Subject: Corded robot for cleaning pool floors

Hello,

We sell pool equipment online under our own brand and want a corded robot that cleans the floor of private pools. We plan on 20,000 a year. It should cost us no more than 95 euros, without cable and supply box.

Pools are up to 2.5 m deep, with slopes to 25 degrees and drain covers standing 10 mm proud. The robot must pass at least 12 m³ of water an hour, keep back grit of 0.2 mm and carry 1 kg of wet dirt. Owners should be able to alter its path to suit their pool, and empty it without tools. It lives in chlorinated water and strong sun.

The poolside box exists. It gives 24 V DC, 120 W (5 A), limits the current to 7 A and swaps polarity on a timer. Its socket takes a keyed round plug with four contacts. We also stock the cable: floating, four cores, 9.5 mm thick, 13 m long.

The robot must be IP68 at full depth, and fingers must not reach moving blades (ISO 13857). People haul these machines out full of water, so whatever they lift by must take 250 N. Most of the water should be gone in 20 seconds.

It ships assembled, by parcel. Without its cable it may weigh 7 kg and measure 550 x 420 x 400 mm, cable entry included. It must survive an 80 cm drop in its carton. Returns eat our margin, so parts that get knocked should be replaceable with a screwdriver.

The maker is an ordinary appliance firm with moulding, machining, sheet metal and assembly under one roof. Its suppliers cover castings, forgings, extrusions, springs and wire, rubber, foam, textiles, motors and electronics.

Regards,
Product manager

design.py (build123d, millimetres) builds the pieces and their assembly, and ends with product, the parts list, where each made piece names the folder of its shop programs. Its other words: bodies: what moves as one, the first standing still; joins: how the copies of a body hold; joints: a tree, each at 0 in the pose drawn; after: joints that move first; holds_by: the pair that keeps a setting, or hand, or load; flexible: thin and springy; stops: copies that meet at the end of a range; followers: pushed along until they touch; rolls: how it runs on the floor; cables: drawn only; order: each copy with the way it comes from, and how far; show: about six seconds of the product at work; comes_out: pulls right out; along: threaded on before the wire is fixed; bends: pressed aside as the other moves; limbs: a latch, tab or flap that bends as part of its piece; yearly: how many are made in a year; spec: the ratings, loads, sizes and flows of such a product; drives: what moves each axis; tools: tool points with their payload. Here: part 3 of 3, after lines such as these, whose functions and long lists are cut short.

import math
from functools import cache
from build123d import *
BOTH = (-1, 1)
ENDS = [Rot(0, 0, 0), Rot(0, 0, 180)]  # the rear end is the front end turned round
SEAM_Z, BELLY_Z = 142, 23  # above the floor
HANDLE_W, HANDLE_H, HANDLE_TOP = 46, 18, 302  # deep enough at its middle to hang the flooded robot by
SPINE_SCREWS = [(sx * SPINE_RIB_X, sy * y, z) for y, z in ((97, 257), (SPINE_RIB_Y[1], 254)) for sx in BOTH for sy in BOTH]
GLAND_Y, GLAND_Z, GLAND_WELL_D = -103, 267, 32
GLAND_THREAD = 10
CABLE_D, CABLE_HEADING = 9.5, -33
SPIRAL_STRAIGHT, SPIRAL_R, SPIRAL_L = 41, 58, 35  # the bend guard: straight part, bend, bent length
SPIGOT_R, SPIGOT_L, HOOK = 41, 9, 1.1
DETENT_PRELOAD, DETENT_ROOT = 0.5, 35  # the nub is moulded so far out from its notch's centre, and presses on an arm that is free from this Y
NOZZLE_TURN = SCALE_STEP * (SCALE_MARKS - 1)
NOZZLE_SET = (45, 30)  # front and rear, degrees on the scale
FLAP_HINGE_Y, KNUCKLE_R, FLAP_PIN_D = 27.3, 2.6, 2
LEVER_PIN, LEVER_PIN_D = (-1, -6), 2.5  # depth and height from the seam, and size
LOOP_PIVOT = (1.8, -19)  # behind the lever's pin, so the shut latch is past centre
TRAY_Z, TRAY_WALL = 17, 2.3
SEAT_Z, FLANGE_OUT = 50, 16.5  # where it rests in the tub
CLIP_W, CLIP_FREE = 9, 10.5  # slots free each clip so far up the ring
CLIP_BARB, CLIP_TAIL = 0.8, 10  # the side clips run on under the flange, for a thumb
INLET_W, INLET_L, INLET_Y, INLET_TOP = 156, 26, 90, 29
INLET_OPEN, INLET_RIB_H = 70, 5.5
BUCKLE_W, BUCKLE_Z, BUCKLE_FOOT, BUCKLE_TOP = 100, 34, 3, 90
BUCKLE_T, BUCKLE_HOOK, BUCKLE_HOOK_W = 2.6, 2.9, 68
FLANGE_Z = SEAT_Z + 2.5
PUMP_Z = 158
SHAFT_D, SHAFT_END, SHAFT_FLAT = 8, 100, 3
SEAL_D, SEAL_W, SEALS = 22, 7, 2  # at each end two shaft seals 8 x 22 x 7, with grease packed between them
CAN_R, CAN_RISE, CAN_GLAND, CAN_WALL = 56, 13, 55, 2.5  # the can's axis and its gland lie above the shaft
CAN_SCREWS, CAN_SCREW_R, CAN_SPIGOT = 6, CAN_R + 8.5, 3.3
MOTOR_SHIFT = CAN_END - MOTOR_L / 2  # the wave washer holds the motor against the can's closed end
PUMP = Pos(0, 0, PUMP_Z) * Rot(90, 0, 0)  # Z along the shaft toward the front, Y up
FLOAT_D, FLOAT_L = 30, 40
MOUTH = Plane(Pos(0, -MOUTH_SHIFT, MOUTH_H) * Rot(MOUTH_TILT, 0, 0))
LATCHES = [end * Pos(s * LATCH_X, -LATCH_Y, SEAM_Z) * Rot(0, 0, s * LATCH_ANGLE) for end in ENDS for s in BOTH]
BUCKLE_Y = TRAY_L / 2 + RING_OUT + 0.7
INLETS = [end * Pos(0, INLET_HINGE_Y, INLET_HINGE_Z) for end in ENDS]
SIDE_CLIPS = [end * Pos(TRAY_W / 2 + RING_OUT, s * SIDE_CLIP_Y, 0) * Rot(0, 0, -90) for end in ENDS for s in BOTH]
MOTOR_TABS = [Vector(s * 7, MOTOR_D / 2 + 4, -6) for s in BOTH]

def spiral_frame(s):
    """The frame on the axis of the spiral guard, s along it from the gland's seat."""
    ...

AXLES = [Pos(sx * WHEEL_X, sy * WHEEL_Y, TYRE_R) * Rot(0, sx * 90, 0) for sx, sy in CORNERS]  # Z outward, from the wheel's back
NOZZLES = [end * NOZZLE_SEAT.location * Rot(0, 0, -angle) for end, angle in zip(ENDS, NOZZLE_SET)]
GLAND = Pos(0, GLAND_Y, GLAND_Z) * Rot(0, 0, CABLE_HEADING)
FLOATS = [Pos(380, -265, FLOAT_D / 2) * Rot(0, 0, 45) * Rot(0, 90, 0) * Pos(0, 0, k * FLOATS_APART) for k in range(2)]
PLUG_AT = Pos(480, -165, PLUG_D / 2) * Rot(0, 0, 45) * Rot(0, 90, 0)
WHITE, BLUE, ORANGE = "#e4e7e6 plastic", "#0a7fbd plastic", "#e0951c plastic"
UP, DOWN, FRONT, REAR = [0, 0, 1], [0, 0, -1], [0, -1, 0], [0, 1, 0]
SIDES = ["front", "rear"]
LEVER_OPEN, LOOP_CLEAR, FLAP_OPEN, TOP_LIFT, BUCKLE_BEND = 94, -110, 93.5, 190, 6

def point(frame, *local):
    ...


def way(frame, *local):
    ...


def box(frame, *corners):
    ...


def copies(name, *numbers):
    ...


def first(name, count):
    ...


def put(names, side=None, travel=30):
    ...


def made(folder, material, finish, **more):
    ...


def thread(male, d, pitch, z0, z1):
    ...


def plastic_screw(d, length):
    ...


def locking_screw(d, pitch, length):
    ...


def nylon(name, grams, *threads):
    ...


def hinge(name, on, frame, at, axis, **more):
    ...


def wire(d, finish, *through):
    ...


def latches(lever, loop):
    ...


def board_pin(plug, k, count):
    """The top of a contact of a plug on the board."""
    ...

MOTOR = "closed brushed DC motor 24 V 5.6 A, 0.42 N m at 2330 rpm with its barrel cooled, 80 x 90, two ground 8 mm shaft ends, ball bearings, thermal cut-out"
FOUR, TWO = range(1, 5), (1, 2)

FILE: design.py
GUARDS = ["Wheel guard-2", "Mirrored wheel guard-2", "Mirrored wheel guard-1", "Wheel guard-1"]  # as CORNERS
OUTWARD = [way(at, 0, 0, 1) for at in AXLES]
INWARD = [way(at, 0, 0, -1) for at in AXLES]
TOP = [
    "Dome-1", "Hand strip-1", *first("Strip screw", 2), "Spine-1", *first("Spine screw", len(SPINE_SCREWS)), "Handle cover-1", *first("Handle screw", 2),
    "Strain relief-1", "Strain relief nut-1", "Cable clamp-1", "Motor can-1", "Motor-1", "Potting-1", "Wave washer-1", "Motor shim-1",
    "Can cap-1", *first("Cap screw", CAN_SCREWS), "O-ring-1", *first("Shaft seal", 2 * SEALS),
    "Motor board-1", *first("Board screw", 2), "Can gland-1", "Can gland nut-1", *first("Nozzle seat", 2),
    *first("Duct half", 2), *first("Mirrored duct half", 2), *first("Duct screw", 4), *first("Pump screw", 4),
    *first("Trim float", 2), *first("Trim washer", 2), *first("Trim screw", 2),
]
SERVICE_LOOP = [  # 280 of slack under the dome, to lower the pump on
    ([30, -104, 209], [1, 0, -0.1]), ([88, -104, 203], [1, 0, 0]), ([118, -74, 206], [0, 1, 0.1]), ([89, -44, 213], [-1, 0, 0.15]),
    ([60, -73, 220], [0, -1, 0.1]), ([30, GLAND_Y, 222], [-1, 0, 0]), ([0, GLAND_Y, 252], UP),
]
BAG = ["Filter bag-1", *first("Bag end", 2), "Hem cord-1"]
TRAY_DRAIN_PARTS = ["Drain flap-3", "Drain washer-3", "Drain screw-3"]
HOOKED, UNLATCHED = latches(0, 0), latches(LEVER_OPEN, LOOP_CLEAR)

base_steps = [put("Tub-1")]
for k, out, back in ((1, FRONT, REAR), (2, REAR, FRONT)):
    base_steps += [
        put(f"Drain flap-{k}", out, 60), put(f"Drain washer-{k}", out, 60), put(f"Drain screw-{k}", out, 60), put(f"Drain nut-{k}", back),
        put(f"End grip-{k}", out, 60), put(copies("Grip screw", 3 * k - 2, 3 * k - 1, 3 * k), back, 20),
    ]
base_steps += [put(first("Buckle", 2), UP, 120), put(first("Buckle screw", 4), UP, 120)]
for k, at in enumerate(LATCHES, 1):
    base_steps += [put(f"Latch bracket-{k}", way(at, 0, -1, 0)), put(copies("Bracket screw", 2 * k - 1, 2 * k), way(at, 0, -1, 0)), put(copies("Bracket nut", 2 * k - 1, 2 * k), way(at, 0, 1, 0))]
for k, guard, out, back in zip(FOUR, GUARDS, OUTWARD, INWARD):
    base_steps += [
        {"group": f"guard {k}", "steps": [put(guard), put(f"Axle-{k}", out, 50), put(f"Axle washer-{k}", back), put(f"Axle nut-{k}", back)]},
        put(f"@guard {k}", out, 80),
        put(copies("Guard screw", 3 * k - 2, 3 * k - 1, 3 * k), out, 60),
        {"group": f"wheel {k}", "steps": [put(f"Wheel-{k}"), put(f"Tyre-{k}", out, 40), put(f"Wheel bush-{2 * k - 1}", back), put(f"Wheel bush-{2 * k}", out)]},
        put(f"@wheel {k}", out, 50),
        put(f"Hub cap-{k}", out),
        put(f"Hub screw-{k}", out),
    ]
cartridge_steps = [
    put("Filter tray-1"), put("Drain mesh-1", UP, 60), put("Seat gasket-1", DOWN, 40), *[put(name, DOWN) for name in TRAY_DRAIN_PARTS], put("Drain nut-3", UP, 60),
    put(first("Inlet flap", 2), UP, 60), put(first("Flap rod", 2), [1, 0, 0], 230), put(first("Bag hoop", 2), UP),
    {"group": "bag", "steps": [put("Filter bag-1"), put("Bag end-1", DOWN, 130), put("Bag end-2", DOWN, 130), put("Hem cord-1", DOWN)]},
    put("@bag", UP, 130), put("Clamp ring-1", UP, 130),
]
# The pump is built on the cable's end and tested for leaks. The cable's other end, still without floats and plug, is drawn through the strain relief,
# and the clamp is crimped on while the pump hangs under the dome on its service loop.
pump_steps = [
    put("Motor can-1"), put("Can gland-1", FRONT), put("Can gland nut-1", REAR, 100), put("Shaft seal-1", REAR, 120), put("Shaft seal-2", REAR, 120),
    put(["Motor-1", "Motor shaft-1"], REAR, 160), {**put("Potting-1"), "in_place": "poured"}, put("Wave washer-1", REAR, 70), put("Motor shim-1", REAR, 70), put("O-ring-1", REAR, 60),
    {"group": "cap", "steps": [put("Can cap-1"), put("Shaft seal-3", FRONT), put("Shaft seal-4", FRONT), put("Motor board-1", FRONT), put(first("Board screw", 2), FRONT)]},
    put("@cap", REAR, 70), put(first("Cap screw", CAN_SCREWS), REAR),
]
for k, out in ((1, FRONT), (2, REAR)):
    pump_steps += [
        put(f"Propeller-{k}", out), put(f"Propeller washer-{k}", out), put(f"Propeller screw-{k}", out),
        {"group": f"duct {k}", "steps": [put(f"Duct half-{k}"), put(f"Mirrored duct half-{k}", way(ENDS[k - 1], -1, 0, 0))]},
        put(f"@duct {k}", out, 70), put(copies("Duct screw", 2 * k - 1, 2 * k), out, 20),
    ]
top_steps = [
    put("Dome-1"), put("Hand strip-1", UP, 60), put(first("Strip screw", 2), DOWN),
    {"group": "spine", "steps": [
        put("Spine-1"), *[put(f"Nozzle seat-{k}", way(at, 0, 0, -1)) for k, at in zip(TWO, NOZZLES)],
        put("Handle cover-1", DOWN, 110), put(first("Handle screw", 2), DOWN), put("Strain relief-1", UP), put("Strain relief nut-1", DOWN),
    ]},
    put("@spine", UP, 120), put(first("Spine screw", len(SPINE_SCREWS)), DOWN),
    put(first("Trim float", 2), DOWN, 140), put(first("Trim washer", 2), DOWN, 50), put(first("Trim screw", 2), DOWN, 60), put("Cable clamp-1", DOWN),
    {"group": "pump", "steps": pump_steps}, put("@pump", DOWN, 140), put(first("Pump screw", 4), DOWN),
]
for k, at in enumerate(NOZZLES, 1):
    top_steps += [
        {"group": f"nozzle {k}", "steps": [put(f"Nozzle-{k}"), put(f"Nozzle flap-{k}", way(at * MOUTH.location, 0, 0, 1)), put(f"Flap pin-{k}", way(at, 1, 0, 0), 60)]},
        put(f"@nozzle {k}", way(at, 0, 0, 1)),
    ]
latch_steps = []  # a loop's ends are spread and sprung into its lever, not pushed straight in
for k, at in enumerate(LATCHES, 1):
    latch_steps += [put(f"Latch lever-{k}", way(at, 0, -1, 0)), put(f"Latch pin-{k}", way(at, 1, 0, 0), 30), put(f"Latch loop-{k}", way(at, 0, -1, 0))]

product = {
    "name": "Corded jet-driven pool floor robot",
    "yearly": 20000,
    "pieces": {
        "Tub": made("tub", "ASA", WHITE),
        "Wheel guard": made("guard", "ASA", WHITE),
        "Mirrored wheel guard": made("guard_mirrored", "ASA", WHITE),
        "Axle": made("axle", "stainless steel 316", "stainless steel"),
        "Wheel": made("wheel", "ASA", WHITE),
        "Tyre": made("tyre", "TPE", "black rubber"),
        "Hub cap": made("hub_cap", "ASA", ORANGE),
        "End grip": made("grip", "ASA", BLUE),
        "Drain flap": made("drain_flap", "rubber EPDM", "black rubber"),
        "Buckle": made("buckle", "PP", WHITE),
        "Latch bracket": made("latch_bracket", "ASA", WHITE),
        "Latch lever": made("latch_lever", "ASA", WHITE),
        "Latch loop": made("latch_loop", "stainless spring steel 301", "stainless steel", flexible=True),
        "Filter tray": made("tray", "ABS", WHITE),
        "Inlet flap": made("inlet_flap", "ABS", BLUE),
        "Flap rod": made("flap_rod", "stainless steel 316", "stainless steel"),
        "Bag hoop": made("hoop", "stainless steel 316", "stainless steel"),
        "Filter bag": made("bag", "fabric", "white fabric"),
        "Bag end": made("bag_end", "fabric", "white fabric"),
        "Drain mesh": made("drain_mesh", "fabric", "white fabric"),
        "Clamp ring": made("clamp_ring", "ABS", BLUE),
        "Dome": made("dome", "ASA", BLUE),
        "Hand strip": made("hand_strip", "ASA", WHITE),
        "Spine": made("spine", "ASA", WHITE),
        "Handle cover": made("handle_cover", "ASA", WHITE),
        "Nozzle seat": made("nozzle_seat", "ASA", WHITE),
        "Nozzle": made("nozzle", "ASA", ORANGE),
        "Nozzle flap": made("nozzle_flap", "ASA", ORANGE),
        "Motor can": made("motor_can", "PP-GF30", "dark grey plastic"),
        "Can cap": made("can_cap", "PP-GF30", "dark grey plastic"),
        "Propeller": made("propeller", "PP-GF30", "black plastic"),
        "Duct half": made("duct", "ABS", "grey plastic"),
        "Mirrored duct half": made("duct_mirrored", "ABS", "grey plastic"),
        "Motor board": made("board", "FR4", "green plastic"),
        "Cable float": made("cable_float", "foam", BLUE),
        "Trim float": made("trim_float", "foam", WHITE),
        "Trim washer": {"bought": "large washer M4, 16 x 1.2, stainless steel A4", "material": "stainless steel 316", "finish": "stainless steel", "grams": 1.8},
        "Motor": {"bought": MOTOR, "material": "mild steel S235", "finish": "zinc steel", "grams": 1670},
        "Motor shaft": {"bought": MOTOR, "material": "stainless steel 316", "finish": "stainless steel", "grams": 78, "threads": [thread(False, 4, 0.7, s * SHAFT_END, s * (SHAFT_END - 12)) for s in BOTH]},
        "Potting": {"bought": "heat-conducting silicone potting compound, 1.2 W/mK, thixotropic", "material": "silicone", "finish": "grey rubber", "grams": 125},
        "Wave washer": {"bought": "wave spring washer 25 x 35 x 0.4, for 25 mm shaft, 60 N", "material": "spring steel", "finish": "bright steel", "grams": 1.4, "flexible": True},
        "Motor shim": {"bought": "shim ring DIN988 25 x 35 x 0.5", "material": "spring steel", "finish": "bright steel", "grams": 1.8},
        "Seat gasket": {"bought": "self-adhesive closed-cell EPDM foam tape 5 x 3, 860 long", "material": "foam", "finish": "black rubber", "grams": 1.5},
        "Hem cord": {"bought": "braided polyester piping cord 2.5 mm", "material": "fabric", "finish": "white fabric", "grams": 3},
        "Shaft seal": {"bought": "rotary shaft seal 8 x 22 x 7, NBR with ribbed jacket and stainless spring", "material": "rubber NBR", "finish": "black rubber", "grams": 5},
        "O-ring": {"bought": "O-ring 112 x 2.5, EPDM", "material": "rubber EPDM", "finish": "black rubber", "grams": 2},
        "Wheel bush": {"bought": "flanged plain bush 10 x 12 x 7, flange 18, plastic", "material": "acetal (POM)", "finish": "dark grey plastic", "grams": 0.55},
        "Strain relief": nylon("cable gland M20 x 1.5 with spiral bend guard, IP68", 14, thread(True, 20, 1.5, 0, -GLAND_THREAD)),
        "Strain relief nut": nylon("gland locknut M20 x 1.5", 2, thread(False, 20, 1.5, 0, 6)),
        "Can gland": nylon("cable gland M16 x 1.5 with sealing ring, IP68", 7, thread(True, 16, 1.5, 0, -GLAND_THREAD)),
        "Can gland nut": nylon("gland locknut M16 x 1.5", 1.5, thread(False, 16, 1.5, 0, 5)),
        "Plug": nylon("keyed round cable plug, 4 contacts, 10 A, IP68", 28),
        # Crimped on the cable under the strain relief, and held by the cable alone
        "Cable clamp": {"bought": "stepless ear clamp 10.5 x 5", "material": "stainless steel 316", "finish": "stainless steel", "grams": 1.5},
        "Hub screw": locking_screw(5, 0.8, 12),
        "Propeller screw": locking_screw(4, 0.7, 12),
        "Guard screw": plastic_screw(4.2, 13),
        "Spine screw": plastic_screw(4.2, 13),
        "Trim screw": plastic_screw(4.2, 13),
        "Pump screw": plastic_screw(4.2, 16),
        "Grip screw": plastic_screw(3.5, 13),
        "Cap screw": plastic_screw(3.5, 13),
        "Duct screw": plastic_screw(3.5, 13),
        "Buckle screw": plastic_screw(3.5, 10),
        "Strip screw": plastic_screw(3.5, 10),
        "Board screw": plastic_screw(2.9, 9.5),
        "Handle screw": plastic_screw(2.9, 8),
        **{name: {"bought": standard, "material": "stainless steel 316", "finish": "stainless steel"} for name, standard in {
            "Axle washer": "ISO7089 M8", "Axle nut": "ISO7040 M8",
            "Drain washer": "ISO7089 M4", "Drain screw": "ISO7045 M4x12", "Drain nut": "ISO10511 M4",
            "Bracket screw": "ISO7045 M3x10", "Bracket nut": "ISO10511 M3",
            "Propeller washer": "ISO7089 M4", "Latch pin": "ISO2338 2.5x28", "Flap pin": "ISO2338 2x32",
        }.items()},
    },
    "bodies": {
        "base": ["Tub-1"],
        "top": TOP,
        "cartridge": ["Filter tray-1", "Drain mesh-1", "Seat gasket-1", *TRAY_DRAIN_PARTS, "Drain nut-3", *first("Flap rod", 2), *first("Bag hoop", 2), *BAG, "Clamp ring-1"],
        "pump": ["Motor shaft-1", *first("Propeller", 2), *first("Propeller washer", 2), *first("Propeller screw", 2)],
        **{f"wheel {k}": [f"Wheel-{k}", f"Tyre-{k}", *copies("Wheel bush", 2 * k - 1, 2 * k)] for k in FOUR},
        **{f"latch {k}": [f"Latch lever-{k}", f"Latch pin-{k}"] for k in FOUR},
        **{f"loop {k}": [f"Latch loop-{k}"] for k in FOUR},
        **{f"{side} nozzle": [f"Nozzle-{k}", f"Flap pin-{k}"] for k, side in zip(TWO, SIDES)},
        **{f"{side} flap": [f"Nozzle flap-{k}"] for k, side in zip(TWO, SIDES)},
        **{f"inlet {k}": [f"Inlet flap-{k}"] for k in TWO},
    },
    "joins": [
        *[[f"Tyre-{k}", f"Wheel-{k}", "press"] for k in FOUR],  # stretched on
        *[[f"Wheel bush-{k}", f"Wheel-{(k + 1) // 2}", "press"] for k in range(1, 9)],
        *[[f"Latch pin-{k}", f"Latch lever-{k}", "press"] for k in FOUR],
        *[[f"Flap pin-{k}", f"Nozzle-{k}", "press"] for k in TWO],
        *[[f"Flap rod-{k}", "Filter tray-1", "press"] for k in TWO],  # in use the tub's rim shuts them in as well
        # Ultrasonic welds, drawn without the ridges that melt
        *[[f"Nozzle seat-{k}", "Spine-1", "weld"] for k in TWO],
        *[[f"Mirrored duct half-{k}", f"Duct half-{k}", "weld"] for k in TWO],
        ["Drain mesh-1", "Filter tray-1", "weld"],
        ["Seat gasket-1", "Filter tray-1", "glue"],  # self-adhesive
        *[[f"Bag end-{k}", other, "sew"] for k in TWO for other in ("Filter bag-1", "Hem cord-1")],
        ["Bag end-1", "Bag end-2", "sew"],
        ["Clamp ring-1", "Filter tray-1", "snap"],
        ["Potting-1", "Motor-1", "glue"],
        ["O-ring-1", "Motor can-1", "press"],  # squeezed by a fifth between can and cap
        *[[seal, "Motor can-1", "press"] for seal in copies("Shaft seal", 1, 2)],
        *[[seal, "Can cap-1", "press"] for seal in copies("Shaft seal", 3, 4)],
    ],
    "joints": [
        *[hinge(f"wheel {k}", "base", Pos(at.position), (0, 0, 0), (1, 0, 0)) for k, at in zip(FOUR, AXLES)],
        *[hinge(f"latch {k}", "base", at, (0, *LEVER_PIN), (-1, 0, 0), range=[0, LEVER_OPEN], holds_by=[f"Latch loop-{k}", "Dome-1"]) for k, at in zip(FOUR, LATCHES)],
        *[hinge(f"loop {k}", f"latch {k}", at, (0, *LOOP_PIVOT), (-1, 0, 0), range=[LOOP_CLEAR, 0]) for k, at in zip(FOUR, LATCHES)],
        {"name": "top", "type": "slide", "on": "base", "moves": "top", "at": [0, 0, SEAM_Z], "axis": UP, "range": [0, TOP_LIFT], "comes_out": True, "holds_by": "hand", "after": UNLATCHED},
        {"name": "cartridge", "type": "slide", "on": "base", "moves": "cartridge", "at": [0, 0, SEAT_Z], "axis": UP, "range": [0, 130], "comes_out": True, "holds_by": "hand",
         "after": {**UNLATCHED, "top": TOP_LIFT, "buckle 1": BUCKLE_BEND, "buckle 2": BUCKLE_BEND}},
        hinge("pump", "top", PUMP, (0, 0, 0), (0, 0, 1)),
        *[hinge(f"{side} nozzle", "top", at, (0, 0, 0), (0, 0, -1), range=[-angle, NOZZLE_TURN - angle], holds_by=[f"Nozzle-{k}", f"Nozzle seat-{k}"]) for k, side, at, angle in zip(TWO, SIDES, NOZZLES, NOZZLE_SET)],
        *[hinge(f"{side} flap", f"{side} nozzle", at * MOUTH.location, (0, FLAP_HINGE_Y, 0), (-1, 0, 0), range=[0, FLAP_OPEN], holds_by="load") for side, at in zip(SIDES, NOZZLES)],
        *[hinge(f"inlet {k}", "cartridge", at, (0, 0, 0), (1, 0, 0), range=[0, INLET_OPEN], holds_by="load") for k, at in zip(TWO, INLETS)],
    ],

    "limbs": [
        *[{"name": f"buckle {k}", "of": f"Buckle-{k}", "box": [[-BUCKLE_W / 2 - 1, BUCKLE_Y - BUCKLE_HOOK - 1, BUCKLE_Z + 4], [BUCKLE_W / 2 + 1, BUCKLE_Y + 4, BUCKLE_TOP + 1]],
           "at": point(end, 0, BUCKLE_Y + BUCKLE_T / 2, BUCKLE_Z + 4), "axis": way(end, -1, 0, 0), "range": [0, BUCKLE_BEND]} for k, end in zip(TWO, ENDS)],
        *[{"name": f"detent {k}", "of": f"Nozzle-{k}", "box": [[-19, -44, -SPIGOT_L - 1], [4, 1 - DETENT_ROOT, -0.7]],
           "at": point(at, -19, -DETENT_ROOT, -5), "axis": way(at, 0, 0, 1), "range": [0, 5]} for k, at in zip(TWO, NOZZLES)],
        *[{"name": f"hook {k}{side}", "of": f"Nozzle-{k}", "box": [[min(32 * s, 44 * s), -20, -SPIGOT_L - 1], [max(32 * s, 44 * s), 7, -0.7]],
           "at": point(at, 34.5 * s, -20, -5), "axis": way(at, 0, 0, s), "range": [0, 4]} for k, at in zip(TWO, NOZZLES) for side, s in zip("ab", BOTH)],
        *[{"name": f"ring clip {k}", "of": "Clamp ring-1", "box": box(at, (-CLIP_W / 2 - 0.4, -1.9, SEAT_Z - CLIP_TAIL - 1), (CLIP_W / 2 + 0.4, 1.5, FLANGE_Z + CLIP_FREE - 1)),
           "at": point(at, 0, -0.8, FLANGE_Z + CLIP_FREE - 1), "axis": way(at, -1, 0, 0), "range": [0, 4]} for k, at in zip(FOUR, SIDE_CLIPS)],
    ],
    "followers": [
        # No spring presses a loop: a finger lays it on its lug
        *[{"joint": f"loop {k}", "between": [f"Latch loop-{k}", "Dome-1", "Tub-1"], "toward": 1} for k in FOUR],
        *[{"joint": f"detent {k}", "between": [f"detent {k}", f"Nozzle seat-{k}"], "toward": -1} for k in TWO],
    ],
    "bends": [[f"Latch loop-{k}", "Dome-1"] for k in FOUR],
    "stops": [
        *[{"joint": f"latch {k}", "at": at, "between": [f"Latch lever-{k}", other]} for k in FOUR for at, other in ((0, "Tub-1"), (LEVER_OPEN, f"Latch bracket-{k}"))],
        *[{"joint": f"{side} nozzle", "at": at - angle, "between": [f"Nozzle-{k}", f"Nozzle seat-{k}"]} for k, side, angle in zip(TWO, SIDES, NOZZLE_SET) for at in (0, NOZZLE_TURN)],
        *[{"joint": f"{side} flap", "at": at, "between": [f"Nozzle flap-{k}", f"Nozzle-{k}"]} for k, side in zip(TWO, SIDES) for at in (0, FLAP_OPEN)],
        *[{"joint": f"inlet {k}", "at": at, "between": [f"Inlet flap-{k}", "Filter tray-1"]} for k in TWO for at in (0, INLET_OPEN)],
    ],
    "rolls": {"along": FRONT, "wheels": [[f"wheel {k}", f"Tyre-{k}"] for k in FOUR]},
    # One motor turns both propellers at 2330 rpm. The one that pumps takes 0.12 N m for 14.5 m3/h at 3.7 kPa; the one that sucks its flap shut takes 0.16,
    # and the four greased seals 0.04: 0.32 N m and 4.4 A, or 0.36 N m and 4.8 A with a full bag. The peak is that at 7 A.
    # The 55 mm nozzle takes 2.2 kPa, the screen (4700 mm2) 0.7, and inlets, mitre and vanes 0.8. The jet of 8.5 N gives 7.4 N along the floor on the fast setting.
    # The motor's 26 W of heat (33 with a full bag) go to the water through the potting and 11000 mm2 of the can's wall (1.3 K/W), and through its face
    # and the air (2 K/W): a rise of 21 K (26 K).
    "drives": [{"joint": "pump", "by": ["Motor-1", "Motor shaft-1"], "rated": 0.42, "peak": 0.52, "speed": 13980}],
    "tools": [{"on": "Filter tray-1", "at": [0, 0, SEAT_Z], "payload_kg": 1}],  # the wet dirt of one run, an estimate
    # One rail: 24 V DC, 5 A, from the poolside box, which holds the fuse, 7 A limit, timer, stop button and reversing bridge and is left out.
    # It comes through the plug and the floating cable (four cores of 1 mm2, two to a pole) to J1 of the motor board,
    # and from J2 through two 1.25 mm2 leads to the motor's tabs. The robot has no brake, encoder, sensor or fan.
    # The buoyant cable is 13 m long, and the motor's leads have slack to plug in the cap; both are drawn short
    "cables": [
        {"d": CABLE_D, "finish": "#0a7fbd rubber", "through": [
            ["top", point(PUMP, 0, CAN_GLAND, 30), FRONT],
            ["top", point(PUMP, 0, CAN_GLAND, 74), FRONT],
            *[["top", at, heading] for at, heading in SERVICE_LOOP],
            *[["top", point(GLAND * spiral_frame(s), 0, 0, 0), way(GLAND * spiral_frame(s), 0, 0, 1)] for s in (SPIRAL_STRAIGHT, SPIRAL_STRAIGHT + SPIRAL_L)],
            ["top", [50, -135, 344], [0.74, -0.5, -0.45]],
            ["base", [129, -187, 270], [0.6, -0.4, -0.69]],
            ["base", [230, -254, 147], [0.57, -0.37, -0.73]],
            *[["base", point(at, 0, 0, z), way(at, 0, 0, 1)] for at in FLOATS for z in (0, FLOAT_L / 2, FLOAT_L)],
            ["base", point(PLUG_AT, 0, 0, 0), way(PLUG_AT, 0, 0, 1)],
        ]},
        *[wire(2.2, colour, ((1.2 * (k - 1.5), CAN_GLAND + 1.8 * (-1) ** k, 30), (0, 0, -1)), (board_pin("J1", k, 4), (0, 0, -1))) for k, colour in enumerate(("red rubber", "red rubber", "black rubber", "black rubber"))],
        *[wire(2.4, colour, (board_pin("J2", k, 2), (0, 0, 1)), (tab + (0, 0, MOTOR_SHIFT), (0, -1, 0))) for k, colour, tab in zip((0, 1), ("black rubber", "red rubber"), MOTOR_TABS)],
    ],
    "order": [
        *base_steps,
        {"group": "cartridge", "steps": cartridge_steps}, put("@cartridge", UP, 150),
        {"group": "top", "steps": top_steps}, put("@top", UP, TOP_LIFT),
        *latch_steps,
        put(first("Cable float", 2), UP), put("Plug-1", UP),  # both are threaded onto the cable's free end
    ],
    "show": [
        {"move": HOOKED, "seconds": 0.05},
        {"move": {**HOOKED, "front nozzle": -45, "rear nozzle": -30}, "seconds": 0.7},
        {"move": {**HOOKED, "front nozzle": -15, "rear nozzle": 0}, "seconds": 0.6},
        {"move": {**HOOKED, "pump": 360, "rear flap": 80, "inlet 1": 60, "inlet 2": 60}, "seconds": 0.4},
        {"move": {**HOOKED, "pump": 2520, "roll": 450}, "seconds": 1.6, "steady": True},
        {"move": {**HOOKED, "pump": 2160, "rear flap": 0, "front flap": 80}, "seconds": 0.6},
        {"move": {**HOOKED, "pump": 0, "roll": 0}, "seconds": 1.6, "steady": True},
        {"move": {**HOOKED, "front flap": 0, "inlet 1": 0, "inlet 2": 0}, "seconds": 0.4},
    ],
    "spec": {
        "grams": 5900,
        "volts": 24, "watts": 120, "ip": 68,
        "loads": [{"on": "Spine-1", "newtons": 250, "way": UP, "at": [0, 0, HANDLE_TOP]}],  # lifted out with 18 litres still in it
        "flows": [
            {"of": "water", "bar": 0.04, "in": [0, INLET_Y, TRAY_Z + 2], "out": [0, 0, SEAT_Z + 20], "open": {"inlet 1": INLET_OPEN, "inlet 2": INLET_OPEN}, "shut": {"inlet 1": 0, "inlet 2": 0}, "bore": 12},
            *[{"of": "water", "bar": 0.04, "in": point(end, 45, -70, PUMP_Z + 20), "out": point(at * MOUTH.location, 0, 0, -6), "open": {f"{side} flap": FLAP_OPEN}, "bore": 3} for end, at, side in zip(ENDS, NOZZLES, SIDES)],
        ],
    },
}
